Hand-over note after the customer visit

The customer is a toy brand that sells only through its web shop. It wants a remote-controlled combat robot: an armoured figure that drives about with an axe and a sword, plus a handset and a charging cable. Children buy it in pairs and fight. Expect 100,000 sets a year.

In play:
- It drives at 0.5 m/s or more on hard indoor floors and turns on the spot.
- One key strikes with the left weapon, another with the right.
- A hit on the chest must register before it pushes the robot over. Light and sound answer it.
- Shoulders and elbows bend, and hold up a 4 g weapon without sagging.
- Children swap the weapons by hand, but these must not drop out in a fight.
- Two sets must work in the same room.
- One charge gives 30 minutes of play.

Returns worry the customer most. Its last toy came back with snapped arms and dead batteries. A child will force an arm past its end with about 10 N at the fist, and nothing may break. Robot and handset must survive falls of 0.85 m onto a hard floor. The age grade is three and up, under EN 71 and ASTM F963. Battery doors must need a tool, and their screws must stay with the door.

Given sizes:
- The customer's standard carton is 230 × 115 × 288 mm. Everything goes in it, weapons off.
- The contents may weigh 420 g at most, handset cells included, to stay in the parcel class.
- The robot charges from any USB-A phone charger, through a USB-C plug.
- The handset takes two AA cells, which the customer already stocks.

The set should leave the factory for no more than 8 dollars, packed. Processes and suppliers are open.

## Design

**What a fight asks of the drive**

I estimate the robot at 240 g and the whole set at 376 g. Reaching 0.6 m/s in 0.3 s means 2 m/s², or 0.24 kg × 2 = 0.48 N. Rolling drag adds about 0.12 N. On a tyre of 25.8 mm radius, 0.6 N is 15.5 mN m, so each of two wheels needs about 8 mN m.

The hardest load comes from the child. A push of 10 N at the fist, 100 mm from the shoulder, is 1 N m.

**The wheels strike the blow**

The obvious way to strike is a motor in each shoulder. A second pair of geared drives weighs about 60 g, which takes the set to 436 g against the 420 g limit. It also puts gears in the path of that 1 N m, while a small geared motor like the wheel drive gives 75 mN m at stall. It would need a clutch as well, which adds cost.

So the arms are passive. A strike key runs the wheel on its side forward and back, and the whole robot swings its weapon round. This needs two separately driven wheels, which also turn the robot on the spot. A second pair of wheels would scrub in every turn, so skids do the rest.

**Three equal gear stages**

Each wheel has a 130-size brushed motor, 9,000 rpm under load. Three stages of 10:34 teeth give 39.3:1, so 229 rpm and 0.62 m/s. Each wheel gets 21 mN m at the current that its fuse holds, against the 8 needed. Two stages would give 2.1 m/s and only about 7 mN m.

The gears are module 0.5 in acetal. All four compound gears are alike and come from one mould. The 3 mm steel half axle runs in greased plastic bores. The outer one carries about 1.6 N on 3 × 4.3 mm, or 0.12 MPa, so ball bearings would be wasted money. The TPE tyre has a groove over a 0.5 mm bead on the rim, which keeps it from walking off.

**Staying upright**

The motors lie tail to tail, low and ahead of the axle, with the 9 g cell behind it. The centre of mass falls just ahead of the axle, and the robot rests on its tyres and a nose skid. Two skids at the sides and two at the back hang 1.3 mm off the floor and catch it when it leans. I estimate that it tips at 4.5 m/s², so the controller ramps the motors over 0.3 s.

**Arms that slip before they break**

Each shoulder turns on two 6 mm stubs. A 2 mm rubber ring on each is squeezed to 1.6 mm between arm and torso. I expect about 50 mN m of friction; the arm with its weapon needs 20 g × 60 mm, or 12 mN m.

At the elbow a 27 N spring presses a washer on the forearm. With friction near 0.3 on two faces, at radii of 3.8 and 3.3 mm, that holds about 55 mN m. A curved lug stops the elbow at straight and at 90 degrees.

The weapons are nylon (PA6), which bends where a stiffer plastic would snap. Each grip ends in a 3 mm square that stops it turning, and a spring finger in the fist clicks into a groove. I estimate 6 N to pull a weapon out.

**Counting a hit before the fall**

An accelerometer would also count the robot's own starts and its bumps into furniture. Instead the chest plate slides 1.5 mm onto a small switch. The switch takes 0.25 N and the return spring 0.068 N/mm × 2.8 mm = 0.19 N, so a hit counts at about 0.45 N. The weight, 2.35 N, acts some 31 mm ahead of the rear skids. A push 88 mm up therefore tips the robot at about 0.8 N, and one at the plate's top edge, 105 mm up, at about 0.7 N.

**Power, radio and wires**

A 400 mAh lithium pouch cell lies in the base under the main board, which carries the USB-C charger. Each motor has its own resettable fuse, because a jammed wheel draws 1.0 A. The fuse takes seconds to open, too long with hair caught in a wheel. So the controller must also read each motor's current across a 0.1 ohm sense resistor, which would show a jam as 0.1 V, and cut the motor well before its fuse opens. These two resistors still have to be added to the main board's circuit. The radio works at 2.4 GHz; infrared would need a clear line of sight, and two sets would blind each other. No wire enters an arm. Six thin leads to speaker, lamp and hit switch pass through a 12 × 8 mm slot in the waist, with about 50 mm of slack for service.

**A handset round two AA cells**

The cells lie across the back under one door; one in each grip would need two doors. A single board carries seven dome switches: three for the keys and two under each stick. The domes also centre the sticks, so these need no springs. A grey frame between the black shells holds board, stick bearings and key collars, and its raised panels show through the top. That gives two colours without paint.

**Moulds for 100,000 sets**

At this volume a 10,000 dollar mould adds 10 cents a set in its first year, so nearly every shaped part is injection moulded. The shells are ABS, mostly 1.5 mm thick, which stands thread-forming screws and falls better than cheaper polystyrene. The upper arm shells are symmetrical, so two moulds serve both arms. The bars across the front channel cost a slide in each base mould; I accept that for the look.

**Closing it up, and opening it again**

Gearboxes, board and plugs go into the chassis from above. The torso is closed round head and arms and screwed to the skirt. This upper body is plugged in and lowered on, and four screws from below close the base. The cell is plugged in outside its bay, tucked in and covered. A waisted screw stays in each door. The set has 41 other screws. Snap fits would save labour, but they can spring open in a fall and break when opened.

**Check against the brief**

- Speed 0.5 m/s: met by calculation, 0.62. Turning on the spot: met, as each wheel has its own motor.
- Strikes, by swinging the body: to be tested with the firmware.
- Hit before fall: met by calculation on the chest plate, 0.45 N against 0.7 N at its top edge. Missed beside it: a hit on the fixed armour does not count. Does the customer accept the plate as the only target? If not, it must widen across the breast, with a new torso front, guides and chest board, whose screw bosses now stand where the plate would slide.
- Light and sound: lamp and speaker are fitted; to be tested with the firmware.
- Arms hold a weapon: to be tested, since ring friction varies; I expect 50 mN m against 12.
- Weapon hold and swap: to be tested.
- Two sets in one room: to be tested.
- 30 minutes: to be tested. With both motors and speaker running all the time, 400 mAh / 0.9 A is only 27 minutes; pauses must bring the average below 0.8 A. So as not to rely on them, I set the firmware a limit: no music in a fight, and short sounds in answer to hits, so that the speaker, 0.25 A, is silent two thirds of the time: 0.9 − 0.17 = 0.73 A, or 33 minutes.
- 10 N at the fist: to be tested, above all where the arm meets the shoulder armour.
- Falls of 0.85 m, EN 71 and ASTM F963: to be tested. Doors with a tool and captive screws: met, since the screw's 2.3 mm thread cannot slip back through the door's 1.9 mm hole.
- Carton: met. The robot is 148 mm tall and the handset 101 mm long, 249 of 288. With its arms straight and lowered the robot is about 204 wide and 67 deep, which leaves room in front for weapons and cable.
- Mass 420 g: met by estimate, 376 g.
- USB charging and AA cells: met. The cable runs from USB-A to USB-C and the cell charges at 250 mA; the 55 mm bay takes two 50.3 mm cells with their contacts.
- Dead batteries: open. The robot has a slide switch, but the handset has none and draws 20 mA, which empties its AA cells in days. Its firmware must put it to sleep between games, or it needs a switch too.
- 8 dollars: not costed; parts, moulding, assembly and packing must be priced before the moulds are ordered. Passive arms, brushed motors, plain bores and shared moulds serve it; 43 screws work against it.

Weak spots: the belly is 2.5 mm off the floor, so pile carpet will stop the robot. The gearboxes are not sealed against hair and dust. A child's long hair could wind onto a turning wheel; the current at which the controller cuts a jammed motor has to be tested with a tress of hair, and with strikes, whose quick reversals must not set it off. The model below doesn't have the sense resistors or the wider chest plate, and the moulds of torso and chest plate wait for the customer's answer on the target.

design.py (build123d, millimetres) builds the pieces and their assembly, and ends with product, the parts list, where each made piece names the folder of its shop programs. Its other words: bodies: what moves as one, the first standing still; joins: how the copies of a body hold; joints: a tree, each at 0 in the pose drawn; stops: copies that meet at the end of a range; couples: gears, screws, belts and cables; followers: pushed along until they touch; rolls: how it runs on the floor; springs: their two ends; cables: drawn only; order: each copy with the way it comes from, and how far; show: about six seconds of the product at work; along: threaded on before the wire is fixed; beside: lies by the product; bends: pressed aside as the other moves; yearly: how many are made in a year; spec: the ratings, loads, sizes and flows of such a product; drives: what moves each axis; tools: tool points with their payload. Part 1 of 3:

FILE: design.py
import math
from functools import cache

from build123d import *


# ---- Moulding and screws
WALL = 1.5
DRAFT = 1  # outer walls
RIB_DRAFT = 0.6  # bosses, ribs and bores
RIB = 1.0
PILOT_D, CLEAR_D, BOSS_D = 1.9, 2.5, 4.8  # for 2.3 mm thread-forming screws
WELL_D, WELL_BORE, NEST = 7.6, 5.1, 1  # a boss nests in the end of its screw well
SCREW_L, SHORT_SCREW_L = 8, 6
DOOR_SCREW_L, DOOR_WAIST = 10, (1.6, 5.2)  # captive: its waist, across and long, slides in a hole of the door that its thread cannot pass
CUP_FLOOR, CUP_DEPTH = 2.2, 3.5  # from a door's outer face to its screw's head, and to the boss
BOARD_T, BOARD_HOLE = 1.6, 2.7

# ---- Base (x, y, z; corners of the right-hand half where the block is symmetric)
SEAM_Z, FLOOR_Z, DECK_Z, PLINTH_Z = 23, 2.5, 56.5, 57.9
MID_Y = 2.5  # plane of waist, neck and shoulders
SEAM_CORNERS = [(48, -28.3, SEAM_Z), (51.2, -25.6, SEAM_Z), (51.2, 31, SEAM_Z), (48, 33, SEAM_Z)]
APRON_CORNERS = [(19.8, -34.2, SEAM_Z), (24.5, -28, SEAM_Z)]
FENDER = [*SEAM_CORNERS, (47.8, -27.9, 36.8), (47.5, -23.3, 51.2), (47.4, -10, DECK_Z), (47.4, 27, DECK_Z), (47.6, 32.3, 49),
          (50.9, -25.3, 36), (50.4, -21, 49.8), (50.2, -9, 54.6), (50.2, 26, 54.6), (50.5, 30.3, 48)]
APRON = [*APRON_CORNERS, (19.6, -33.8, 39.4), (19.4, -26, 57), (24.2, -27.7, 38), (23.6, -19, 57), (23.6, -5, 57), (24.5, -5, SEAM_Z)]
TUB = [*SEAM_CORNERS, (24.6, -28.1, 12.7), (47.9, -28.2, 18.8), (50.8, -25.6, 19.5), (50.8, 30.8, 19.5), (47.9, 32.9, 18.8), (24.6, 32.8, 12.7)]
KEEL = [*APRON_CORNERS, (19.6, -33.6, 4.5), (19.2, -31.8, FLOOR_Z), (24.3, -27.4, 4.5), (27.8, -22.4, FLOOR_Z), (27.8, -15, FLOOR_Z), (28.2, -23.1, SEAM_Z)]
POD = [(47, -12, 12.8), (47, 15, 12.8), (47, -23, 20), (47, 23, 20)]  # round the output gears
MOTOR_BAY_X, MOTOR_BAY_Y, MOTOR_BAY_R = 38.3, (-24.9, 32.4), 7
SIDE_X = 45.2  # wall behind the wheels
ARCH = [(-25.3, 10), (-25.1, 35.7), (-20, 48.6), (-8.6, 53.2), (25.4, 53.2), (28.8, 47.5), (29.5, 10)]  # y, z
BEAD_X, BEAD_W, BEAD_DEPTH = 46.4, 1.0, 0.5  # groove along each fender
CHANNEL_X, CHANNEL_Y, CHANNEL_BARS, BAR_R = 4, -32.4, (27.8, 18.5), 1.4
BELT_X, BELT_Z = 14.9, 44.2
BELT_STEPS = [(-29, BELT_Z), (-28.8, 46), (-27.9, 46.2), (-27.6, 49.3), (-26.4, 50.4), (-26.1, 53.6), (-24.7, 54.6), (-24.4, 59)]  # y, z
SKIDS = [(0, -29.8, 0), (33, -16, 1.3), (13, 30.2, 1.3)]  # x, y, tip height; the tyres still drive with the nose on a 2 mm step
SKID_D = 3.6
BASE_SCREWS = [(11, -27.5, 24), (-11, -27.5, 24), (33, 26, 37), (-33, 26, 37)]  # x, y, end of the well
CELL_BAY = (-21, 21, 4.5, 26)  # x0, x1, y0, y1
CELL_PORT = (14.3, 20.8, 4.7, 9.7)  # in the roof of the bay: the socket on the board's supply leads passes through it
CELL_LEADS, CELL_SOCKET_AT, CELL_SOCKET_L = (17.8, 15), (17.9, 14), 10  # their pads, and their socket, which lies beside the cell and lifts out with it
CELL_BAY_TOP, CELL_SIZE, CELL_X, CELL_PAD, CELL_PAD_R = 12.9, (32, 20, 7.5), -2.4, (24, 14, 2), 2
CELL_RIBS = [((-21.5, 8.5), (-18.7, 8.5)), ((-21.5, 22), (-18.7, 22)), ((14.3, 10), (14.3, 22.5))]  # they locate the cell, and part it from its socket
DOOR_SCREW, DOOR_LAP, DOOR_TAB = (25.8, 15), 1, 6
MAIN_BOARD = (-23, 23, -6.5, 31)
MAIN_BOARD_Z, MAIN_BOARD_HOLES = 23, [(-18.5, 26), (18.5, 26), (-18.5, 8)]
PORTS = {"USB": (-7, 12.6, 6.8), "switch": (8, 8, 7.2)}  # x, width, height of the rear openings
SOCKETS = {"left motor": (18, -3), "right motor": (-18, -3), "speaker": (-9, -3), "chest": (4, -3)}
AERIAL, AERIAL_D, AERIAL_L = (-21, 16), 0.8, 30  # a quarter wave
WAIST, WAIST_FLANGE, WAIST_TOP, WAIST_SCREW_X, WIRE_SLOT = (32, 18), 3, 59.85, 10.5, (12, 8)

# ---- Wheel drives (y, z, and x outward)
AXLE, AXLE_D, AXLE_X, AXLE_BOSS_D = (1.5, 25.5), 3, (25, 54), 6
MOTOR_AT, MOTOR_FACE_X = (-11.5, 13.5), 27.7
MOTOR_D, MOTOR_FLATS, MOTOR_L, MOTOR_SHAFT_D, MOTOR_SHAFT_L = 20, 15, 25, 2, 9.5  # stock 130 motor
MOTOR_NOSE, MOTOR_TAIL = (6, 1.6), (10, 2)  # its bosses, across and long
CRADLE_X, KEEPER_AT, KEEPER = 10, (0, -19.1), (3.2, 9, 0.8)  # a cradle under each can, and one washer over both tails
MODULE, PINION_TEETH, WHEEL_TEETH, SHIFT, BACKLASH = 0.5, 10, 34, 0.3, 0.14  # three equal stages, 39.3 : 1
CENTRES = MODULE * (PINION_TEETH + WHEEL_TEETH) / 2
FIRST_PIN_ANGLE, PIN_D, PIN_L, PIN_X = 100, 2, 16, 25.7
GEAR_X, GEAR_FACE, GEAR_STEP, PINION_L = 29.6, 3, 3.5, 5
CASE_WALL, CASE_X, CASE_LOW_X, CASE_TOP_X = 1.2, 29.1, 36.3, 42.7
CASE_SCREWS = [(-19.3, 36.6), (7.2, 37.4), (2.6, 12.2)]
LUG_AT, LUG_Z = (33, 17.5), 19  # x, y and height of the screw that holds each gearbox down
TYRE_R, TYRE_X, TREAD_RIBS, TREAD_DEPTH = 25.5, (46, 52.6), 72, 0.6
RIM_R, DISC_R, DISC_FLAT_R, DISC_X, HUB_D, HUB_X = 22.2, 23.6, 14, 54.6, 7.6, 57.4
TYRE_STRETCH = 0.3  # on the rim the tread grows by as much, and keeps 0.9 from the arch
RIM_BEAD_H, RIM_BEAD_W = 0.5, 0.8  # a bead with 45 degree flanks round the middle of the rim sits in a groove of the tyre, and keeps it from walking off

# ---- Torso (x, height, depth from the joint between front and back)
RIBS = [(22, 68, 29), (33, 74.5, 28), (45.5, 76.5, 23.5), (45, 82, 21.7), (22, 82, 24.5), (22.5, 58.5, 21), (35.5, 61.5, 10),
        (46, 76.5, 12), (45.5, 88, 13), (22, 88, 21)]
BREAST = [(29, 70, 23), (29, 102, 23), (29, 108.7, 16.9)]
BELLY = [(17.4, 73.7, 35.3), (17.3, 69.6, 35.7), (17.1, 58.9, 32.2), (21.4, 82.5, 30.9), (21.4, 63, 30.3), (21.3, 58.7, 29.3), (20.8, 77.9, 33.3)]
LAPEL = [(13.5, 113.7, 15.5), (21, 113.6, 15), (12.4, 104.6, 24.2), (23.4, 101.4, 26.9), (11.4, 83.5, 31.5), (21.6, 89.9, 31.5),
         (11.4, 76, 29.5), (21, 76, 29), (27.5, 101, 23.5), (26.5, 78, 24)]
COLLAR = [(14.2, 113.2, 14), (17.5, 119, 8.6), (24.6, 115, 11.6), (26, 104.4, 22), (20, 104.4, 22), (14.2, 100, 13), (27.6, 100, 20), (27.4, 110.5, 8)]
SHOULDER = [(25.8, 85.7, 28.8), (44, 85.2, 26.8), (47.7, 93.5, 24.6), (50.3, 94.4, 19.5), (47.8, 102, 23.5), (28.2, 102, 25.7), (28.9, 82, 25.5),
            (43.5, 81.5, 23.4), (47.2, 105.5, 22.7), (29.1, 105.5, 24.3), (44.9, 116.7, 11), (31.5, 116.7, 11.5), (24, 108.5, 10), (24, 85, 22)]
EPAULETTE = [(33.4, 120.2, 8), (41.6, 120.2, 8), (32, 116, 9.5), (44.2, 116, 9.5), (32, 109, 9.5), (44.2, 109, 9.5)]
BACK_DEPTH = 22
SHOULDER_SEAM = [(28.5, 102.9), (33, 102.9), (34.7, 101.3), (41.3, 101.3), (43, 102.9), (47, 102.9)]
SHOULDER_VENTS, VENT_SIZE = [(34.3, 111.2), (38.2, 111.2), (42.1, 111.2)], (2.4, 5.8)
GRILLE_W, GRILLE_H, GRILLE_PITCH, GRILLE_GROOVE, GRILLE_DEPTH = 31, 65, 2.2, 1.1, 0.9
ARM_GAP, RING_SEAT, RING_CORD = 14.55, 14.9, 2  # a dry 50 Shore ring on each stub, squeezed 20%: about 50 mN m a shoulder
ARM_OPENINGS = [(43.1, 60, 85.3, 112, ARM_GAP), (41.5, 60, 112.5, 117.2, 9), (43.1, 60, 110, 117, 12.7), (42, 60, 81.6, 86, 10.8)]  # x0, x1, h0, h1, depth
SOCKET_RIBS = [(29, 96), (20, 106), (39, 68)]  # where the ribs end that brace each shoulder socket against its ring
TORSO_SCREWS, TORSO_BOSS_TIP = [(29, 96), (-29, 96), (29, 71), (-29, 71)], 8
SPEAKER_H, SPEAKER_D, SPEAKER_T = 86, 23, 5
PLATE_OUTLINE = [(5.2, 77.8), (6, 81), (9.8, 83.6), (10.5, 102), (9.4, 105.3)]
PLATE_CROWN = [(5.7, 96.6, 31), (4.2, 77, 33.3), (10, 92.8, 28.6), (10.3, 106.2, 22), (12.5, 102, 22), (12.5, 77, 27.5)]
PLATE_NIB, NIB_D = (0, 77.6), 1.6  # guides the lower tip
PLATE_BACK, PLATE_EAR, PLATE_FOOT = 19, (9.4, 12.8, 85, 103), (-3.5, 3.5, 75.8, 78.8)  # two ears and a foot behind the window
LAMP_H, LAMP_HOLE, LAMP_SPACER = 93.1, 3.6, (3.2, 4, 11)  # the lamp stands on the board, behind the face of the plate over its whole stroke
SPRING_H, SPRING_SEAT, HIT_H = 99.6, 22, 88.4
HIT_SWITCH, HIT_PLUNGER = (5, 3.6, 3.4), (1.4, 2.2)
CHEST_BOARD, CHEST_BOARD_DEPTH, CHEST_BOARD_HOLES = (-21, 21, 75.5, 104), 13.5, [(-17.3, 93), (17.3, 93)]
CHEST_LEADS, SPRING_D, SPRING_WIRE, SPRING_HOLE = (10, 80.5), 5, 0.3, 3.5
SWITCH_W, SWITCH_H, STROKE = 6, 5, 1.5  # dome switch: it closes at 1.0 and bottoms at 1.8, and keys and sticks stop in between

# ---- Head (x, height, depth)
HELMET_H, HELMET_R, CREST_R, NAPE = 124.5, (19.9, 20.6), (23.6, 26), 0.76  # height and depth of dome and crest; how full the back is
HELMET_SIDES = [(13, 124.6, 7.5), (13, 150, 7.5), (9, 124.6, 22), (9, 150, 22)]
CREST = [(4.4, 135, 17.6), (3.3, 141.5, 18.2), (2.9, 151, 10), (4.4, 130, 15)]
FACE = [(11.3, 130, 6), (12.3, 121.7, 8.3), (11.4, 115.3, 8.4), (6.1, 109.4, 17.2), (7.8, 119.8, 17.6), (10.2, 122, 14.4), (9, 130, 13),
        (2, 119.5, 19), (2, 130, 17), (8.6, 109.4, 7)]
MASK = [(7.2, 119.6, 18.3), (5.6, 113.7, 17.9), (1.8, 120.8, 20), (1.8, 113.7, 19)]
CHIN = [(1.8, 119.1, 20.6), (3.2, 112.6, 19.9), (3.9, 109.7, 18.4)]
JAW = [(7.3, 113.3, 18), (2, 113.3, 19.4), (6.2, 109.3, 17.6), (2, 109.3, 18)]
CHEEK_GUARD = [(12.9, 124.7, 9.2), (12.9, 121.3, 8.6), (12, 115, 8.7), (9.1, 109.3, 8.4), (8, 124.7, 9.2), (8, 109.3, 8.4)]
NOSE = [(1.5, 131.8, 19.9), (3.7, 124.3, 21), (2.5, 122.2, 21.3)]
EAR = [(14.3, 141, 3.2), (14.5, 133, 6.6), (14.5, 123, 7.4), (14.2, 119.6, 4), (8, 140.5, 3.2), (8, 119.6, 4), (8, 123, 7.4), (8, 133, 6.6)]
EAR_DISC_H, EAR_DISC_R, EAR_CAP_R, EAR_DISC_X = 127.5, 6.4, 4.2, 15.9
EYE = [(4, 124.4), (4, 122.8), (7.2, 120.9), (9.4, 121.9), (9.4, 124.4)]
NECK = [(6, 105.6, 6), (6, 114, 6)]
NECK_FLANGE, VISOR_DEPTH, VISOR_T, HEAD_SCREW_H, HEAD_PEG_H = (8.5, 105.7, 107.05), 10.8, 1.2, 124, 138

# ---- Arms (along the link, across, and out from the seam; from the forearm on, across comes before along)
SHOULDER_X, SHOULDER_Z = 46, 103.3
DROOP, DROOP_RANGE = {"left": 32.5, "right": 34.5}, (62.7, -27.6)
DRUM = [(11.5, 0), (11.5, 10.8), (11, 11.4), (8, 12.4), (7.4, 13.2), (0, 13.45)]  # radius, half width
TRUNNION_D, TRUNNION_END, KNOB_D, KNOB_DEPTH = 6, 18, 9.6, 19.6
DELTOID = [(1.5, 10.3, 9), (15.6, 10.3, 9), (1.5, 8, 11.3), (16, 8, 11.3), (17, 9, 8.5)]
BEAM = [(8, 8.5, 7.7), (8, 6.3, 10), (44, 8.5, 7.7), (44, 6.3, 10)]
ARM_PAD = [(0.3, 8.7, 10), (13.2, 8.5, 10), (4.5, 8.5, 12.4), (13, 8.2, 12.8), (0.5, 6, 11.4), (6.8, 6, 14.9), (11.2, 6, 14.9)]
ARM_STRIP = [(18, 4.6, 10), (34.5, 4.6, 10), (19, 3.6, 11.7), (33.5, 3.6, 11.7)]
UPPER_ARM_L, ARM_SCREW_X = 45, 7
BARREL = [(9.2, 0), (9.05, 8), (7.2, 10.3), (6.8, 10.3), (5.4, 14.8), (0, 14.8)]
TONGUE_R, TONGUE_T, CLEVIS_R, PIVOT_D, STOP_R, STOP_D, STOP_ARC = 9, 4.75, 9.5, 5, 6.2, 2.4, 60
ELBOW_WASHER, ELBOW_SPRING_D, ELBOW_SPRING_WIRE = (5.3, 10, 1), 7.5, 0.9  # 27 N on the tongue gives 55 mN m of friction, 1 N at the fist
ELBOW_OPEN, ELBOW_RANGE = {"left": 3, "right": 3}, 90
FOREARM = [(10, -9.8, 8), (8, -10.6, 10.7), (10, -45, 8), (8, -44.2, 10.7)]
WRIST = [(9, -38, 8.4), (9, -51, 8.4)]
FIST = [(10.2, -46.5, 9.5), (11, -47.6, 9.5), (11, -52, 9.5), (8, -59, 9.5)]
ELBOW_LUG = [(-13, -9.3, 3.4), (-13, -11.5, 3.4), (-10.5, -13.5, 4.5), (-6, -13.5, 4.5), (-6, -9.3, 4.5), (-10.5, -9.3, 4.5)]
FOREARM_PLATE = [(5, -12.5, 10.5), (5, -34.5, 10.5), (3.8, -14, 12.9), (3.8, -33, 12.9)]
FOREARM_PAD = [(7.6, -14, 10.5), (7.6, -37, 10.5), (6, -16, 13.2), (6, -35.5, 13.2)]
FOREARM_SCREWS, FOREARM_PEGS, PEG_D = [(0, -20.5), (0, -31)], [(0, -7), (0, -46)], 2  # the pegs line up the bores of elbow and fist
GRIP_Y, GRIP_D, GRIP_L, GRIP_SLOT, GRIP_RINGS = -55.5, 4.2, 19.2, 2.8, 8
RING_DEPTH, CATCH_GROOVE, CATCH_DEPTH, CATCH_FLANK = 0.2, 2, 0.5, 55  # one groove near the end of the grip is deeper, for the catch
TANG_W, TANG_L, TANG_TURN = 3, 2.8, 80  # the grip ends in a square, which a socket in the fist holds in any of four ways
FINGER_W, FINGER_Y, FINGER_PRELOAD, JAW_Y = 2.6, (2.5, 4.2), 0.3, 0.9  # the spring finger in the fist, from the axis of the grip

# ---- Weapons (across, along from the end of the grip)
BLADE_T, RIM_T, RIM_W, HAFT_D = 1.4, 2.8, 1.2, 3.8
AXE_H, AXE_TIPS, AXE_REACH, AXE_INNER, AXE_NECK = 58, (11.5, 24.5), 34.5, (13, 13, 20.5), (3, 6.2)
AXE_POLL = [(-3, -6.2), (-5.6, -5.2), (-9.4, -6.6), (-9.4, 6.6), (-5.6, 5.2), (-3, 6.2)]
AXE_RING_H, AXE_RING_D, AXE_EYE = 70.5, 9, (-1, 4.2, 2.2, 13.6)  # the eye: x, half width, half thickness, length
SWORD = [(0, 21), (3, 21), (5.5, 25.5), (18, 26), (26, 24.5), (27.5, 33), (23.5, 48.5), (20, 35), (16, 32.5), (8.5, 32), (6.2, 37), (8, 41),
         (6.2, 45), (6.1, 55), (7.8, 57), (6.1, 59), (6, 70), (7.4, 75.5), (11.5, 81), (0, 108)]
WEAPON_TURN = {"axe": 270 - TANG_TURN, "sword": TANG_TURN}

# ---- Handset (x, y from the line of the sticks, z from the middle of the grey frame)
RIM_Z, HANDSET_BACK = 1, 24
HAND_GRIP = [(50.5, -6.5), (55, -15.5), (57.8, -28), (57.8, -41), (55.4, -51), (51, -60), (44, -60.2), (32.8, -56), (27.3, -49), (25, -38.5),
             (23.6, -29.5), (20.5, -20), (23, -6), (36, 2)]
HAND_GRIP_CENTRE, HAND_GRIP_HALF = (40, -29), (17, 30)
HAND_BODY = [(14, 26), (33, 21), (34, -10), (18.5, -22), (9, -27.6)]
HAND_TONGUE = [(9.8, -16), (9.3, -31.5), (6, -35.4), (2, -36.4)]
HAND_PAD = [(40.2, 14), (39.8, 19.2), (33.5, 23.6), (26.8, 25.6), (19.6, 26.2), (13.5, 16.5), (13.5, 10), (18, 6), (30, 6)]
HAND_MAST = [(9.4, 20), (9.2, 26.5), (6.6, 33)]
HAND_MAST_RIB = [(6, 23), (4.9, 32.6)]
HAND_SHIELD = [(6, 6), (9.5, 9), (9.5, 16), (12, 24)]
HAND_SPINE = [(4, -34), (6.3, -31), (6.3, 10)]
HAND_BROW = [(0.5, -12.4), (15, -5.5), (15, 8)]
HAND_DECK, HAND_DISC, HAND_DOME = 9, (33.2, 18.2, 9.6), [(13.6, 1), (13.4, 10), (12.3, 13.4), (11, 15), (0, 15)]
PAD_PANEL = [(32.6, 20.1), (32.6, 21.4), (20.8, 23.7), (15.8, 16), (15.8, 13.6), (17.2, 12.8), (21, 16.3), (27, 19.2)]  # blunt tip
PAD_PANEL_CORE, PAD_TOP, PAD_RING_R = [(26.5, 21), (21.5, 22.1), (17.8, 16.3), (20.3, 17.7)], 11, 16.2
HAND_BOX = [(6, -24), (32.3, -17.6), (32.3, 21)]  # round the cells
GRIP_PANEL = [(48.2, -12.5), (46.6, -26.5), (44.6, -29.5), (47, -42), (49.9, -53.6), (46.4, -54.7), (44.5, -48.5), (38.4, -46.5), (38, -43),
              (41.7, -39), (41, -36), (29.4, -30), (29.6, -23), (32.8, -19), (38, -18.4), (43.5, -16)]
GRIP_PANEL_CORES = [[(45.9, -17.2), (45.1, -26), (43, -29.2), (43.6, -35.3), (31, -29), (31.1, -23.5), (33.6, -20.5), (38.4, -19.9)],
                    [(43.7, -39.2), (45.6, -42.6), (46.4, -47.3), (39.8, -45.4), (39.6, -43.5)]]
AERIAL_TIP, AERIAL_CONE = (33.3, 36.2, 3.2), (4.3, 3.6)  # y of its foot, y and radius of its ball; radii of the cone under the ball
OBLONG_Y, OBLONG = -24, (13.5, 3.7)
DIMPLES = [(39.7, 12.4, 3), (45, 7.8, 3.3), (46.4, -0.4, 5), (44.3, -8, 3.5), (39.3, -12.7, 3)]
SLASH_AT, SLASH_PITCH, SLASH, SLASH_ANGLE = (52.3, -29.5), 6.8, (7, 1.8), 55
LAMP_SLOTS, LAMP_DOT = [(22.3, 8), (17.5, 5.4), (12.6, 2.6)], (0, 8.6, 1.8)  # y, half length; the dot under them
STICK_X, STICK_D, STICK_TOP, STICK_PIVOT, STICK_HOLE, STICK_TILT = 29, 15, 21, 4.05, 19.6, 11.5
STUB_D, STUB_END, TOE_END, TOE_DROP, STICK_SWITCH = 2.6, 11.6, 9.4, 1.5, 7.4
KEYS, KEY_D, KEY_TOP, KEY_FLANGE = [(0, -4.6), (-13.6, -15.9), (13.6, -15.9)], 8, 12, (10.2, 6.25, 7.45)
KEY_HOLE, KEY_SKIRT_Z, KEY_DISH = 8.4, 1.5, 10.8  # each key runs in the top and, by its skirt, in a collar of the frame; the middle one stands in a dish
HAND_SCREWS = [(32.5, -45), (-32.5, -45), (13.5, 20.5), (-13.5, 20.5)]
HAND_BOARD = [(19, -19.6), (30, -13), (44, -10), (45, 8), (38, 13), (8, 14.5), (7, 20)]
HAND_BOARD_Z, HAND_BOARD_HOLES = -4.1, [(12, 1.5), (-12, 1.5), (39.5, -7), (-39.5, -7)]
AA_BAY, AA_BAY_TOP, AA_Z, AA_PITCH, HAND_DOOR_SCREW = (-27.5, 27.5, -14, 15.6), -7.7, -15.05, 14.8, (0, -18.8)
AA_L, AA_PIP = 50.3, 1.5  # an LR6 cell; the pip reaches its shortest nub, and the ribs keep a reversed cell off
AA_BARB_FREE, AA_BARB_H = 1.35, 1.12  # two sprung barbs hold each contact in its slot: their height free, and as the ribs press them
AA_BARB_L, AA_BARB_LAND = 4.5, 3
AA_SPRING = AA_BAY[1] - AA_BAY[0] - AA_L - AA_PIP
AA_LEADS, HAND_AERIAL = [(-34, -9.5), (-34, 9.5)], (4.5, 17.5)  # pads of the minus lead, the plus lead and the aerial
HAND_AERIAL_RUN = [(4.5, 17.5, -5.4), (4.5, 21.5, -5.4), (3, 23.5, -2.6), (3, 29, -2.6), (-3, 29, -2.6), (-3, 21, -2.6)]  # folded into the mast

# ---- Charging cable: where each plug starts, its way along y, its moulding, and its shell (USB-A 12 x 4.5, USB-C 8.25 x 2.4)
USB_ENDS, USB_RELIEF = {"A": ((9, 9, 4), 1, (14.5, 8, 21), (12, 4.5, 12, 0.5)), "C": ((1.6, -19, 12.9), -1, (11, 6, 19), (8.25, 2.4, 6.65, 1.15))}, 5

HANDSET_AT, CABLE_AT, FLOOR_TURN = (47, -153), (119, -108), 26


# ---------------------------------------------------------------- features

def both(points):
    """The corners and their mirror images across x = 0."""
    return [*points, *((-p[0], *p[1:]) for p in reversed(points) if p[0])]


def abreast(points):
    """The corners and their mirror images across y = 0."""
    return [(x, side * y, z) for x, y, z in points for side in (1, -1)]


def pair(shape):
    return [shape, shape.mirror(Plane.YZ)]


def oblong(x0, x1, y0, y1):
    return [(x0, y0), (x1, y0), (x1, y1), (x0, y1)]


def centred(size, at=(0, 0)):
    return oblong(at[0] - size[0] / 2, at[0] + size[0] / 2, at[1] - size[1] / 2, at[1] + size[1] / 2)


def polar(at, radius, angle):
    return at[0] + radius * math.cos(math.radians(angle)), at[1] + radius * math.sin(math.radians(angle))


def grown(outline, by):
    """The outline with every side moved outward."""
    corners = [Vector(p) for p in outline]
    turn = math.copysign(1, sum(a.cross(b).Z for a, b in zip(corners, corners[1:] + corners[:1])))
    normals = [(b - a).normalized().cross(Vector(0, 0, turn)) for a, b in zip(corners, corners[1:] + corners[:1])]
    return [tuple(p + (m + n) * (by / (1 + m.dot(n))))[:2] for p, m, n in zip(corners, normals[-1:] + normals, normals)]


def prism(outline, root, tip, draft=RIB_DRAFT):
    """A drafted extrusion along z: the outline at the tip, wider at the root."""
    low = [(*p, root) for p in grown(outline, abs(tip - root) * math.tan(math.radians(draft)))]
    high = [(*p, tip) for p in outline]
    sides = [(low[k - 1], low[k], high[k], high[k - 1]) for k in range(len(low))]
    return Solid(Shell([Face(Wire.make_polygon(corners)) for corners in (low, high, *sides)]))


def turned(profile):
    """A solid of revolution about z from (radius, z) corners."""
    return Solid.revolve(Face(Wire.make_polygon([(r, 0, z) for r, z in profile])), 360, Axis.Z)


def post(at, d, root, tip, draft=RIB_DRAFT):
    """A drafted round post or bore along z: d at the tip, wider at the root."""
    wide = d / 2 + abs(tip - root) * math.tan(math.radians(draft))
    return turned([(0, root), (wide, root), (d / 2, tip), (0, tip)]).translate((*at[:2], 0))


def hole(at, d, mouth, end, lead=0.3, draft=0):
    """A hole along z with a lead-in at its mouth."""
    way, narrow = math.copysign(lead, end - mouth), d / 2 - abs(end - mouth) * math.tan(math.radians(draft))
    return turned([(0, mouth), (d / 2 + lead, mouth), (d / 2, mouth + way), (narrow, end), (0, end)]).translate((*at[:2], 0))


def pilot(at, mouth, end):
    """The cored hole in which a screw forms its thread."""
    return hole(at, PILOT_D, mouth, end, draft=RIB_DRAFT)


def bar(outline, x0, x1):
    """An extrusion along x of a (y, z) outline."""
    return Solid.extrude(Face(Wire.make_polygon([(x0, *p) for p in outline])), (x1 - x0, 0, 0))


def rib(start, end, root, tip):
    """A drafted rib along z between two points."""
    side = (Vector(end) - Vector(start)).normalized().cross(Vector(0, 0, RIB / 2))
    return prism([tuple(Vector(at) + side * way)[:2] for at, way in ((start, 1), (end, 1), (end, -1), (start, -1))], root, tip)


def facets(corners, inset=0, top=None, rim=0):
    """An armour block: flat faces through the corners, carried down to the parting at z = rim with draft.
    inset moves every face inward, for the hollow, which is open at the parting; top cuts the block off flat."""
    way = math.copysign(1, sum(p[2] - rim for p in corners))
    pull, lean = Vector(0, 0, way), math.radians(DRAFT)
    with BuildPart() as hull:
        ConvexPolyhedron(sorted({*corners, *((x, y, rim) for x, y, _ in corners)}))
    cuts = [(Vector(0, 0, top), pull)] if top else []
    for face in sorted(hull.faces(), key=lambda f: -round(f.area, 3)):
        normal, point = face.normal_at(), Vector(max(face.vertices(), key=lambda v: v.Z * way))
        if abs(normal.Z) < 0.9 * math.sin(lean):
            normal = Vector(normal.X, normal.Y).normalized() * math.cos(lean) + pull * math.sin(lean)
        if normal.Z * way > 0 and all(normal.get_angle(other) > 3.5 for _, other in cuts):
            cuts.append((point, normal))
    block = prism(centred((400, 400)), rim - way * (inset > 0), rim + way * 100, 0)
    for point, normal in cuts:
        block = block.split(Plane(point - normal * inset, z_dir=normal), Keep.BOTTOM)
    return block.solid()


def fused(first, *others):
    return first.fuse(*others).clean()


def well(at, outside, end):
    """A screw well from the outer skin to its end: the tube, and what is cut from it for head, shank and the nesting boss."""
    way = math.copysign(1, end - outside)
    floor = end - way * NEST
    cuts = [post(at, WELL_BORE, outside - way, floor - way * WALL), post(at, CLEAR_D, floor - way * 2, end, 0), hole(at, BOSS_D + 0.2, end, floor, 0.2)]
    return post(at, WELL_D, outside, end), cuts


def under(shape, z, way=1):
    """What lies below z (above it, for way = -1)."""
    return shape.split(Plane((0, 0, z), z_dir=(0, 0, way)), Keep.BOTTOM)


# ---------------------------------------------------------------- base

def channel(root, tip, grow=0):
    """The upright channel in the apron."""
    return prism(grown([(-CHANNEL_X - 1.6, -36), (CHANNEL_X + 1.6, -36), (CHANNEL_X - 0.8, CHANNEL_Y), (0.8 - CHANNEL_X, CHANNEL_Y)], grow), root, tip)


def channel_bar(z):
    return Solid.make_cylinder(BAR_R, 2 * CHANNEL_X + 1.6, Plane((-CHANNEL_X - 0.8, CHANNEL_Y - 0.1, z), z_dir=(1, 0, 0)))


def belt_recess(grow=0):
    """The stepped recess at the top of the apron."""
    steps = [BELT_STEPS[0], *BELT_STEPS[-2:]] if grow else BELT_STEPS
    profile = grown([(-40, BELT_Z), *steps, (-40, steps[-1][1])], 1.15 * grow)
    return bar(profile, -20, 20) & prism(oblong(-BELT_X - grow, BELT_X + grow, -45, 0), 65, 40, DRAFT)


def skirt_body(inset=0):
    plinth = prism(grown(centred(WAIST, (0, MID_Y)), 6 - inset), DECK_Z - 4, PLINTH_Z - inset, 5)
    body = fused(facets(both(FENDER), inset, rim=SEAM_Z), facets(both(APRON), inset, rim=SEAM_Z), plinth)
    return body.cut(channel(60, SEAM_Z - 2, inset), belt_recess(inset))


def side_walls():
    return pair(prism(oblong(SIDE_X - 1.1, SIDE_X - 0.1, -40, 40), DECK_Z, SEAM_Z - 2))


def skirt_openings():
    """Wheel arches, axle notches and the rear ports: all open to the seam. Each notch sits on an axle boss and takes the wheel's load."""
    r = AXLE_BOSS_D / 2 + 0.1
    axle = [(AXLE[0] + y, AXLE[1] + z) for y, z in both([(0.42 * r, r), (r, 0.42 * r), (r + 0.6, -15)])]
    ports = [prism(centred((w, 10), (x, 33)), SEAM_Z - 2, SEAM_Z + h, 3) for x, w, h in PORTS.values()]
    return [*pair(bar(ARCH, SIDE_X + 1.5, 54)), *pair(bar(axle, SIDE_X - 3, SIDE_X + 1)), *ports]


@cache
def make_skirt():
    with BuildPart() as room:
        add(skirt_body(WALL))
        add(side_walls(), mode=Mode.SUBTRACT)
        add([post(at, BOSS_D, DECK_Z, at[2] - NEST) for at in BASE_SCREWS], mode=Mode.SUBTRACT)
    with BuildPart() as skirt:
        add(skirt_body())
        beads = [prism(oblong(BEAD_X - BEAD_W / 2, BEAD_X + BEAD_W / 2, -40, 28), 60, SEAM_Z + 0.6).cut(facets(both(FENDER), BEAD_DEPTH, rim=SEAM_Z))]
        add([side for bead in beads for side in pair(bead)], mode=Mode.SUBTRACT)
        add(channel_bar(CHANNEL_BARS[0]))
        add(room.part, mode=Mode.SUBTRACT)
        add(skirt_openings(), mode=Mode.SUBTRACT)
        add([pilot(at, at[2] - NEST, at[2] + 16.5) for at in BASE_SCREWS], mode=Mode.SUBTRACT)
        with BuildSketch(Plane.XY.offset(PLINTH_Z)), Locations((0, MID_Y)):
            RectangleRounded(*WIRE_SLOT, 2)
            with GridLocations(2 * WAIST_SCREW_X, 0, 2, 1):
                Circle(CLEAR_D / 2)
        extrude(amount=-3, mode=Mode.SUBTRACT)
    return skirt.part


def motor_bay(inset=0):
    with BuildPart() as bay:
        add(prism(grown(oblong(-MOTOR_BAY_X, MOTOR_BAY_X, *MOTOR_BAY_Y), -inset - 0.15), SEAM_Z - 3, FLOOR_Z + inset, DRAFT))
        bottom = bay.faces().sort_by(Axis.Z)[0].edges()
        fillet(bottom.sort_by(Axis.Y)[0], MOTOR_BAY_R - inset)
        sides = [e for e in bay.edges() if abs(e.center().X) > 30 and e.center().Z < SEAM_Z - 4 and e.center().Y < MOTOR_BAY_Y[1] - 4]
        fillet(sides, 2 - inset)
    return bay.part.solid()


def chassis_body(inset=0):
    reach = MOTOR_FACE_X + MOTOR_SHAFT_L + 0.8 + WALL
    blister = prism(grown(centred((2 * reach, 7), (0, MOTOR_AT[0])), -inset), SEAM_Z - 4, MOTOR_AT[1] - 2 - WALL + inset, DRAFT)  # over the motor shafts' ends
    body = fused(*(facets(both(block), inset, rim=SEAM_Z) for block in (TUB, KEEL, POD)), motor_bay(inset), blister)
    wheel_wells = pair(prism(grown(oblong(SIDE_X, 60, ARCH[0][0], ARCH[-1][0]), inset), 0, SEAM_Z + 2))
    return body.cut(channel(0, SEAM_Z + 2, inset), *wheel_wells)


def door_outline(bay, screw):
    """A door laps its bay all round, and has an ear for its screw on one side."""
    x0, x1, y0, y1 = bay[0] - DOOR_LAP, bay[1] + DOOR_LAP, bay[2] - DOOR_LAP, bay[3] + DOOR_LAP
    x, y = screw
    if x > x1:
        return [(x0, y0), (x1, y0), (x1, y - 4), (x + 3.6, y - 3.2), (x + 3.6, y + 3.2), (x1, y + 4), (x1, y1), (x0, y1)]
    return [(x0, y0), (x - 4, y0), (x - 3.2, y - 3.6), (x + 3.2, y - 3.6), (x + 4, y0), (x1, y0), (x1, y1), (x0, y1)]


def pocket(bay, screw, floor, top, grow=0):
    """A bay for cells, the seat of its door and the recess for the door's screw cup."""
    return [prism(grown(oblong(*bay), grow), floor - 1, top + grow),
            prism(grown(door_outline(bay, screw), 0.15 + grow), floor - 1, floor + WALL + grow),
            post(screw, 7.2 + 2 * grow, floor - 1, floor + CUP_DEPTH + grow)]


DOOR_BOSS_H = CUP_FLOOR + DOOR_SCREW_L + 0.5


def door_boss(screw, toward, floor, web_top):
    """The boss for a door's screw, and the web that ties it to the bay."""
    web = centred((4, 4), (screw[0] + 1.8 * toward[0], screw[1] + 1.8 * toward[1]))
    return [post(screw, BOSS_D, floor + 1, floor + DOOR_BOSS_H), prism(web, floor + 1, web_top)]


def door_pilot(screw, floor):
    """Wide as deep as the screw's waist, so that the thread comes free while the door is still shut."""
    step = floor + CUP_FLOOR + DOOR_WAIST[1]
    return [hole(screw, CLEAR_D + 0.1, floor + CUP_DEPTH, step, draft=RIB_DRAFT), pilot(screw, step, floor + DOOR_BOSS_H + 1)]


def axle_notches():
    return pair(prism(centred((6, 5), (SIDE_X - 1, AXLE[0])), SEAM_Z + 1, AXLE[1] - AXLE_BOSS_D / 2 - 0.1, 20))


def cell_pocket(grow=0):
    return pocket(CELL_BAY, DOOR_SCREW, FLOOR_Z, CELL_BAY_TOP, grow)


def door_catch(tab, floor, top):
    """The window through which a door's tab hooks over the shell."""
    return prism(grown(oblong(*tab), 0.4), top + 2, floor + WALL)


CELL_TAB = (CELL_BAY[0] - 3, CELL_BAY[0] + 0.2, DOOR_SCREW[1] - DOOR_TAB / 2, DOOR_SCREW[1] + DOOR_TAB / 2)


@cache
def make_chassis():
    wells = [well(at, FLOOR_Z, at[2]) for at in BASE_SCREWS]
    lugs, floor, motor_top = both([LUG_AT]), FLOOR_Z + 1, MOTOR_AT[1] + MOTOR_FLATS / 2
    can = Solid.extrude(Plane.YZ * Pos(*MOTOR_AT) * motor_section(0.08).face(), (MOTOR_FACE_X, 0, 0))
    cradle = prism(oblong(CRADLE_X - WALL / 2, CRADLE_X + WALL / 2, BASE_SCREWS[0][1] + 3, CELL_BAY[2] - 1), floor, MOTOR_AT[1] - 2).cut(can)
    with BuildPart() as room:
        add(chassis_body(WALL))
        add(cell_pocket(WALL), mode=Mode.SUBTRACT)
        add([tube for tube, _ in wells], mode=Mode.SUBTRACT)
        add([post(at, BOSS_D, floor, LUG_Z) for at in lugs], mode=Mode.SUBTRACT)
        add([post(at, BOSS_D, floor, MAIN_BOARD_Z) for at in MAIN_BOARD_HOLES], mode=Mode.SUBTRACT)
        add(door_boss(DOOR_SCREW, (-1, 0), FLOOR_Z, CELL_BAY_TOP), mode=Mode.SUBTRACT)
        # a rib between the motors' tails, the keeper's boss, a cradle for each can, and a groove for each motor plate's foot
        tail = MOTOR_FACE_X - MOTOR_L - MOTOR_TAIL[1] - 0.2
        add(prism(centred((2 * tail, 12), (0, MOTOR_AT[0])), floor, MOTOR_AT[1] + 3), mode=Mode.SUBTRACT)
        add([post(KEEPER_AT, BOSS_D, floor, motor_top), *pair(cradle)], mode=Mode.SUBTRACT)
        for x in (MOTOR_FACE_X - 0.9, CASE_X + 0.9):
            add(pair(prism(centred((WALL, 4.4), (x, -0.4)), floor, FLOOR_Z + 4)), mode=Mode.SUBTRACT)
    with BuildPart() as chassis:
        add(chassis_body())
        add(channel_bar(CHANNEL_BARS[1]))
        for x, y, tip in both(SKIDS):
            add(post((x, y), SKID_D, FLOOR_Z + 1, tip + SKID_D / 2, 0) if tip + SKID_D / 2 < FLOOR_Z else [])
            with Locations((x, y, tip + SKID_D / 2)):
                Sphere(SKID_D / 2)
        add(room.part, mode=Mode.SUBTRACT)
        add([under(tube, SEAM_Z - 1, -1) for tube, _ in wells])
        add([cut for _, cuts in wells for cut in cuts], mode=Mode.SUBTRACT)
        add([*cell_pocket(), door_catch(CELL_TAB, FLOOR_Z, CELL_BAY_TOP)], mode=Mode.SUBTRACT)
        add([rib(*ends, CELL_BAY_TOP + 0.5, FLOOR_Z + WALL + 0.3) for ends in CELL_RIBS])
        add(pilot(KEEPER_AT, motor_top, FLOOR_Z + 3), mode=Mode.SUBTRACT)
        add(prism(oblong(*CELL_PORT), CELL_BAY_TOP - 0.5, CELL_BAY_TOP + 2.5, 0), mode=Mode.SUBTRACT)
        add([pilot(at, LUG_Z, FLOOR_Z + WALL) for at in lugs], mode=Mode.SUBTRACT)
        add([pilot(at, MAIN_BOARD_Z, CELL_BAY_TOP + WALL) for at in MAIN_BOARD_HOLES], mode=Mode.SUBTRACT)
        add(door_pilot(DOOR_SCREW, FLOOR_Z), mode=Mode.SUBTRACT)
        add(axle_notches(), mode=Mode.SUBTRACT)
    return chassis.part


def door(bay, screw, tab):
    """A door, outer face on z = 0: a sunk cup for the screw's head, and a tab that hooks behind the shell."""
    with BuildPart() as lid:
        add(prism(door_outline(bay, screw), 0, WALL, 0))
        add(post(screw, 6.9, 0.5, CUP_DEPTH))
        add(prism(tab, WALL + 0.1, WALL + 1.3, 0))
        add(prism(tab, 0.5, WALL + 0.2, 0) & prism(grown(oblong(*bay), DOOR_LAP), 0, 3, 0))
        add([post(screw, 4.8, -1, CUP_FLOOR), hole(screw, PILOT_D, CUP_FLOOR, CUP_DEPTH + 1, 0.2)], mode=Mode.SUBTRACT)
    return lid.part


@cache
def make_cell_door():
    return door(CELL_BAY, DOOR_SCREW, oblong(*CELL_TAB))


@cache
def make_waist():
    """A keyed cup: its flange is caught between the torso's halves, and two screws draw it down on the skirt."""
    height, screws = WAIST_TOP - PLINTH_Z, both([(WAIST_SCREW_X, 0)])
    with BuildPart() as waist:
        with BuildSketch():
            Rectangle(*WAIST)
        extrude(amount=height)
        with BuildSketch(Plane.XY.offset(height)):
            RectangleRounded(WAIST[0] + 2 * WAIST_FLANGE, WAIST[1] + 2 * WAIST_FLANGE, 2)
        extrude(amount=WALL)
        add(prism(grown(centred(WAIST), -WALL), height + WALL, WALL), mode=Mode.SUBTRACT)
        add([post(at, BOSS_D, 1, SCREW_L) for at in screws])
        add([pilot(at, 0, SCREW_L + 1) for at in screws], mode=Mode.SUBTRACT)
        with BuildSketch():
            RectangleRounded(*WIRE_SLOT, 2)
        extrude(amount=WALL, mode=Mode.SUBTRACT)
    return waist.part


def bare_board(outline, holes):
    with BuildPart() as board:
        with BuildSketch():
            Polygon(*outline, align=None)
            for x, y, d in holes:
                with Locations((x, y)):
                    Circle(d / 2, mode=Mode.SUBTRACT)
        extrude(amount=BOARD_T, dir=(0, 0, 1))
    return board.part


@cache
def make_main_board():
    return bare_board(oblong(*MAIN_BOARD), [(*at, BOARD_HOLE) for at in MAIN_BOARD_HOLES])


# ---------------------------------------------------------------- wheel drives

FIRST_PIN = polar(MOTOR_AT, CENTRES, FIRST_PIN_ANGLE)


def bearing_to(a, b):
    return math.degrees(math.atan2(b[1] - a[1], b[0] - a[0]))

SECOND_PIN = polar(FIRST_PIN, CENTRES, bearing_to(FIRST_PIN, AXLE) + math.degrees(math.acos(math.dist(FIRST_PIN, AXLE) / 2 / CENTRES)))
SHAFTS = [MOTOR_AT, FIRST_PIN, SECOND_PIN, AXLE]
RATIO = WHEEL_TEETH / PINION_TEETH
GEAR_ROOM_R = MODULE * (WHEEL_TEETH + 2) / 2 + 0.4


def gear_phases():
    """The turn of each shaft at which its teeth stand in the gaps of the next."""
    phases = [0]
    for a, b in zip(SHAFTS, SHAFTS[1:]):
        phases.append(bearing_to(a, b) + 180 + 180 / WHEEL_TEETH + (bearing_to(a, b) - phases[-1]) / RATIO)
    return phases


def teeth(count, shift):
    """The face of a 20 degree involute gear, a tooth on +x."""
    pressure, pitch = math.radians(20), MODULE * count / 2
    base, root, tip = pitch * math.cos(pressure), pitch + MODULE * (shift - 1.25), pitch + MODULE * (shift + 0.95)
    half = (MODULE * (math.pi / 2 + 2 * shift * math.tan(pressure)) - BACKLASH / 2) / (2 * pitch) + math.tan(pressure) - pressure

    def flank(k, side, r):
        roll = math.acos(min(base / r, 1))
        return polar((0, 0), r, 360 * k / count + side * math.degrees(half - math.tan(roll) + roll))

    edges = []
    for k in range(count):
        for side in (-1, 1):
            edges.append(Edge.make_line(flank(k, side, root), flank(k, side, base)))
            edges.append(Edge.make_three_point_arc(*(flank(k, side, r) for r in (base, (base + tip) / 2, tip))))
        edges += [Edge.make_line(flank(k, -1, tip), flank(k, 1, tip)), Edge.make_line(flank(k, 1, root), flank(k + 1, -1, root))]
    return Face(Wire(edges))


def gear_web(hub_r):
    """The recesses that thin a gear wheel to an even web."""
    rim_r, depth = MODULE * WHEEL_TEETH / 2 - 2.1, 0.8
    return [turned([(hub_r, z), (rim_r, z), (rim_r - 0.2, z + way * depth), (hub_r + 0.2, z + way * depth)]) for z, way in ((0, 1), (GEAR_FACE, -1))]


@cache
def make_pinion():
    with BuildPart() as pinion:
        extrude(teeth(PINION_TEETH, SHIFT), PINION_L, dir=(0, 0, 1))
        add(hole((0, 0), MOTOR_SHAFT_D - 0.05, 0, PINION_L, 0.15), mode=Mode.SUBTRACT)
    return pinion.part


@cache
def make_compound_gear():
    with BuildPart() as gear:
        extrude(teeth(WHEEL_TEETH, -SHIFT), GEAR_FACE, dir=(0, 0, 1))
        add(gear_web(3.3), mode=Mode.SUBTRACT)
        extrude(teeth(PINION_TEETH, SHIFT), GEAR_STEP + GEAR_FACE + 0.1, dir=(0, 0, 1))
        add(hole((0, 0), PIN_D + 0.12, 0, 8, 0.2), mode=Mode.SUBTRACT)
    return gear.part


@cache
def make_output_gear():
    with BuildPart() as gear:
        extrude(teeth(WHEEL_TEETH, -SHIFT), GEAR_FACE, dir=(0, 0, 1))
        add(gear_web(3.2), mode=Mode.SUBTRACT)
        add(post((0, 0), 6, 1, CASE_TOP_X - CASE_WALL - GEAR_X - 2 * GEAR_STEP - 0.2, 0))
        add(hole((0, 0), AXLE_D - 0.05, 0, 8), mode=Mode.SUBTRACT)
    return gear.part


@cache
def make_axle():
    """Knurled under the output gear and under the wheel."""
    with BuildPart() as axle:
        Cylinder(AXLE_D / 2, AXLE_X[1] - AXLE_X[0], align=(Align.CENTER, Align.CENTER, Align.MIN))
        chamfer(axle.edges().filter_by(GeomType.CIRCLE), 0.3)
    return axle.part


def motor_section(grow=0):
    with BuildSketch() as section:
        Circle(MOTOR_D / 2 + grow)
        Rectangle(2 * MOTOR_D, MOTOR_FLATS + 2 * grow, mode=Mode.INTERSECT)
    return section.sketch


def gear_case(inset=0):
    """The outside of the gear cover: deep over the second and third stage, shallow over the first."""
    r, low, top = GEAR_ROOM_R + CASE_WALL - inset, CASE_LOW_X - inset, CASE_TOP_X - inset
    root = CASE_X - (inset > 0)
    return fused(post(SECOND_PIN, 2 * r, root, top), post(AXLE, 2 * r, root, top), post(FIRST_PIN, 11.6 - 2 * inset, root, top),
                 post(FIRST_PIN, 2 * r, root, low), post(MOTOR_AT, 10.4 - 2 * inset, root, low))


@cache
def make_gear_cover_left():
    inner, pin_end = CASE_TOP_X - CASE_WALL, PIN_X + PIN_L
    with BuildPart() as cover:
        add(gear_case())
        for at, hub in zip(CASE_SCREWS, (SECOND_PIN, AXLE, AXLE)):
            with BuildSketch(Plane.XY.offset(CASE_X)):
                with Locations(at):
                    Circle(3)
                with Locations(polar(at, 2.5, bearing_to(at, hub))):
                    Rectangle(5, 5.6, rotation=bearing_to(at, hub))
            extrude(amount=CASE_WALL)
        add(post(AXLE, AXLE_BOSS_D, inner, TYRE_X[0] - 0.2))  # output gear and wheel hub hold the axle endwise on this boss
        add(gear_case(CASE_WALL), mode=Mode.SUBTRACT)
        for k, at in enumerate((FIRST_PIN, SECOND_PIN), 1):
            thrust = GEAR_X + k * GEAR_STEP + GEAR_FACE + 0.25
            add(post(at, 4.2, inner + 0.5, thrust))
            add(hole(at, PIN_D + 0.05, thrust, pin_end + 0.05), mode=Mode.SUBTRACT)
        add(hole(AXLE, AXLE_D + 0.22, inner, TYRE_X[0], draft=RIB_DRAFT), mode=Mode.SUBTRACT)
        add(hole(MOTOR_AT, MOTOR_SHAFT_D + 0.6, CASE_LOW_X - CASE_WALL, CASE_LOW_X + 1), mode=Mode.SUBTRACT)
        add([post(at, CLEAR_D, CASE_X - 1, CASE_X + 2, 0) for at in CASE_SCREWS], mode=Mode.SUBTRACT)
    return cover.part


@cache
def make_motor_plate_left():
    boss_end, foot = MOTOR_FACE_X - 3.8, FLOOR_Z + WALL
    outline = [(-17, foot), (5, foot), (12.5, LUG_Z - 4), (LUG_AT[1] + 3.6, LUG_Z - 1), (LUG_AT[1] + 3.6, LUG_Z + 3), (12.4, 29), (10.4, 39), (0, 42.6), (-8, 43.8),
               (-16, 41), (-22.4, 38.4), (-24.3, 27), (-24.3, 21), (-22.8, 18), (-22.8, 10), (-20.4, 5.8)]
    with BuildPart() as plate:
        add(prism(outline, MOTOR_FACE_X, CASE_X, 0))
        # the collar that keys the motor by its flats
        with BuildSketch(Plane.XY.offset(MOTOR_FACE_X)), Locations(MOTOR_AT):
            add(motor_section(CASE_WALL + 0.05))
            add(motor_section(0.08), mode=Mode.SUBTRACT)
        extrude(amount=-3)
        add([post(at, BOSS_D, CASE_X, boss_end) for at in CASE_SCREWS])
        add([post(AXLE, 5.6, CASE_X, AXLE_X[0] + 0.7), *(post(at, 4.6, CASE_X, PIN_X - 1.1) for at in (FIRST_PIN, SECOND_PIN))])
        add([post(at, 3.9, MOTOR_FACE_X + 1, GEAR_X + k * GEAR_STEP - 0.15) for k, at in enumerate((FIRST_PIN, SECOND_PIN))])
        # the forked lug that is screwed to the chassis
        for y0, y1 in ((-3.4, -CLEAR_D / 2), (CLEAR_D / 2, 3.4)):
            add(prism(oblong(LUG_AT[1] + y0, LUG_AT[1] + y1, LUG_Z + 0.05, LUG_Z + WALL - 0.05), CASE_X, LUG_AT[0] + 2.6))
        add(prism(oblong(LUG_AT[1] - 2, LUG_AT[1] + 2, LUG_Z + 0.05, LUG_Z + WALL - 0.05), CASE_X, LUG_AT[0] - CLEAR_D / 2))
        add([pilot(at, CASE_X, boss_end - 1) for at in CASE_SCREWS], mode=Mode.SUBTRACT)
        add([hole(at, PIN_D - 0.03, GEAR_X + k * GEAR_STEP - 0.15, PIN_X, 0.15) for k, at in enumerate((FIRST_PIN, SECOND_PIN))], mode=Mode.SUBTRACT)
        # greased, as is the cover's bore; the axle stands out of it, and on an anvil while the wheel is pressed on
        add(hole(AXLE, AXLE_D + 0.15, CASE_X, AXLE_X[0]), mode=Mode.SUBTRACT)
        add(hole(MOTOR_AT, MOTOR_NOSE[0] + 0.2, MOTOR_FACE_X, CASE_X + 1), mode=Mode.SUBTRACT)
    return plate.part


def other_hand(part):
    with BuildPart() as twin:
        add(part)
        mirror(about=Plane.YZ, mode=Mode.REPLACE)
    return twin.part


@cache
def make_gear_cover_right():
    return other_hand(make_gear_cover_left())


@cache
def make_motor_plate_right():
    return other_hand(make_motor_plate_left())


def rim_bead(seat):
    """Section of the bead on a seat of this radius: the rim, or the bore of the slack tyre."""
    middle, foot, crest = sum(TYRE_X) / 2, seat - RIM_BEAD_H, seat + RIM_BEAD_H
    root, top = RIM_BEAD_W / 2 + crest - foot, RIM_BEAD_W / 2
    return [(foot, middle - root), (crest, middle - top), (crest, middle + top), (foot, middle + root)]


@cache
def make_wheel():
    rim_top = TYRE_X[1] + 1.1
    with BuildPart() as wheel:
        with BuildSketch(Plane.XZ):
            Polygon((0, TYRE_X[0]), (HUB_D / 2 - 0.5, TYRE_X[0]), (HUB_D / 2 - 0.4, DISC_X - WALL), (DISC_FLAT_R, DISC_X - WALL),
                    (RIM_R - WALL, rim_top - WALL + 0.2), (RIM_R - WALL + 0.15, TYRE_X[0]), (RIM_R - 0.4, TYRE_X[0]), (RIM_R, TYRE_X[0] + 0.4), (RIM_R + 0.07, TYRE_X[1]),
                    (DISC_R, TYRE_X[1]), (DISC_R - 0.02, rim_top), (DISC_FLAT_R, DISC_X), (HUB_D / 2 + 0.1, DISC_X), (HUB_D / 2, HUB_X - 0.4),
                    (HUB_D / 2 - 0.4, HUB_X), (2.4, HUB_X), (2.2, AXLE_X[1] + 1.1), (0, AXLE_X[1] + 1.1), align=None)
            Polygon(*rim_bead(RIM_R), align=None)
        revolve(axis=Axis.Z)
        add([prism(oblong(3, RIM_R - 1, -0.45, 0.45), DISC_X - 1.2, TYRE_X[0] + 3).rotate(Axis.Z, 60 * k) for k in range(6)])  # spokes
        add(hole((0, 0), AXLE_D - 0.04, TYRE_X[0], AXLE_X[1]), mode=Mode.SUBTRACT)
    return wheel.part


@cache
def make_tyre():
    with BuildPart() as tyre:
        with BuildSketch(Plane.XY.offset(TYRE_X[0])):
            Circle(TYRE_R)
            with PolarLocations(TYRE_R, TREAD_RIBS, start_angle=180 / TREAD_RIBS):
                Rectangle(2 * TREAD_DEPTH, 1, mode=Mode.SUBTRACT)
            Circle(RIM_R - TYRE_STRETCH, mode=Mode.SUBTRACT)
        extrude(amount=TYRE_X[1] - TYRE_X[0])
        with BuildSketch(Plane.XZ):
            Polygon(*rim_bead(RIM_R - TYRE_STRETCH), align=None)
        revolve(axis=Axis.Z, mode=Mode.SUBTRACT)
    return tyre.part


# ---------------------------------------------------------------- torso and head

def torso_body(inset=0, top=None):
    """One half of the torso; the back is the front's blocks cut off flat."""
    middle = [facets(both(block), inset, top) for block in (RIBS, BREAST, BELLY)]
    sides = [facets(block, inset, top) for block in (COLLAR, SHOULDER, EPAULETTE, *([] if top else [LAPEL]))]
    return fused(*middle, *(half for block in sides for half in pair(block)))


def knobs():
    """The round housings of the shoulder sockets."""
    r = KNOB_D / 2
    return pair(turned([(0, RING_SEAT), (r, RING_SEAT), (r - 0.1, KNOB_DEPTH - 1), (r - 1, KNOB_DEPTH), (0, KNOB_DEPTH)]).translate((SHOULDER_X, SHOULDER_Z, 0)))


def torso_openings():
    """Notches for the arms and their rings, the neck and the waist."""
    arms = fused(*(prism(oblong(*box), -1, depth) for *box, depth in ARM_OPENINGS), post((SHOULDER_X, SHOULDER_Z), TRUNNION_D + 2 * RING_CORD + 0.6, ARM_GAP - 1, RING_SEAT))
    return [*pair(arms), prism(oblong(-NECK[0][0] - 0.25, NECK[0][0] + 0.25, 104, 111), -1, NECK[0][2] + 0.15),
            prism(oblong(-WAIST[0] / 2 - 0.1, WAIST[0] / 2 + 0.1, 55, 61), -1, WAIST[1] / 2 + 0.1)]


def torso_half(top, inside):
    """The shell with its shoulder sockets; inside stands in its hollow."""
    sockets = both([(SHOULDER_X, SHOULDER_Z)])
    with BuildPart() as room:
        add(torso_body(WALL, top))
        add([*inside, *(post(at, KNOB_D + 0.2, 30, ARM_GAP) for at in sockets)], mode=Mode.SUBTRACT)
        add([side for end in SOCKET_RIBS for side in pair(rib(sockets[0], end, 32, RING_SEAT + 0.2))], mode=Mode.SUBTRACT)
    with BuildPart() as half:
        add(torso_body(0, top))
        add(room.part, mode=Mode.SUBTRACT)
        add(torso_openings(), mode=Mode.SUBTRACT)
        add(knobs())
        add([hole(at, TRUNNION_D + 0.25, RING_SEAT, TRUNNION_END + 0.4) for at in sockets], mode=Mode.SUBTRACT)
    return half.part


def plate_window():
    return prism(grown(both(PLATE_OUTLINE), 0.3), PLATE_BACK - 4, 40).cut(post(PLATE_NIB, NIB_D, 41, PLATE_BACK - 5))


def grille_backing(wall):
    """The wall is thicker behind the grille's grooves, down to the floor of the torso."""
    return prism(oblong(-GRILLE_W / 2 - 1, GRILLE_W / 2 + 1, PLINTH_Z, GRILLE_H + 2 * GRILLE_PITCH + 0.3), 40, 28).cut(facets(both(BELLY), wall))


@cache
def make_torso_front():
    bosses = [post(at, BOSS_D, 32, TORSO_BOSS_TIP) for at in TORSO_SCREWS] + [post(at, BOSS_D, 32, CHEST_BOARD_DEPTH) for at in CHEST_BOARD_HOLES]
    sleeve = prism(grown(both(PLATE_OUTLINE), 1.6), 40, PLATE_BACK)
    with BuildPart() as front:
        add(torso_half(None, [*bosses, sleeve, grille_backing(GRILLE_DEPTH + 1.2)]))
        add(plate_window(), mode=Mode.SUBTRACT)
        add(pair(post((SHOULDER_X - 1, SHOULDER_Z), 2.6, TRUNNION_END, TRUNNION_END + 3.4)), mode=Mode.SUBTRACT)  # cores the sockets' floors
        add([pilot(at, TORSO_BOSS_TIP, 22.5) for at in TORSO_SCREWS], mode=Mode.SUBTRACT)
        add([pilot(at, CHEST_BOARD_DEPTH, 27.5) for at in CHEST_BOARD_HOLES], mode=Mode.SUBTRACT)
        # the seam and the three vents of each shoulder
        seam = [*((x, h - 0.45) for x, h in SHOULDER_SEAM), *((x, h + 0.45) for x, h in reversed(SHOULDER_SEAM))]
        marks = [prism(outline, 30, 11, 0) for outline in (seam, *(centred(VENT_SIZE, at) for at in SHOULDER_VENTS))]
        skin = facets(SHOULDER, 0.45)
        add([side for mark in marks for side in pair(mark.cut(skin))], mode=Mode.SUBTRACT)
        # the grille: four grooves in a closed wall
        grooves = [prism(centred((GRILLE_W, GRILLE_GROOVE), (0, GRILLE_H + (k - 1.5) * GRILLE_PITCH)), 37, 31) for k in range(4)]
        floor = facets(both(BELLY), GRILLE_DEPTH)
        add([groove.cut(floor) for groove in grooves], mode=Mode.SUBTRACT)
    return front.part


@cache
def make_torso_back():
    wells = [well(at, BACK_DEPTH, -TORSO_BOSS_TIP - NEST) for at in TORSO_SCREWS]
    inner = BACK_DEPTH - WALL
    seat = turned([(SPEAKER_D / 2 - 1.2, inner + 1), (SPEAKER_D / 2 + 1.3, inner + 1), (SPEAKER_D / 2 + 1.2, inner - 3), (SPEAKER_D / 2 + 0.15, inner - 3),
                   (SPEAKER_D / 2 + 0.1, inner - 0.8), (SPEAKER_D / 2 - 1.2, inner - 0.8)]).translate((0, SPEAKER_H, 0))
    with BuildPart() as back:
        add(torso_half(BACK_DEPTH, [seat, *(tube for tube, _ in wells)]))
        add([under(tube, 1) for tube, _ in wells])
        add([cut for _, cuts in wells for cut in cuts], mode=Mode.SUBTRACT)
        with BuildSketch(Plane.XY.offset(BACK_DEPTH)), Locations((0, SPEAKER_H)):  # sound holes
            for radius, count in ((0, 1), (4, 6), (8, 12)):
                with PolarLocations(radius, count):
                    Circle(0.8)
        extrude(amount=-WALL - 0.2, mode=Mode.SUBTRACT)
    return back.part


def plate_body(inset=0):
    return prism(grown(both(PLATE_OUTLINE), -inset), PLATE_BACK - WALL - (inset > 0), 40) & facets(both(PLATE_CROWN), inset)
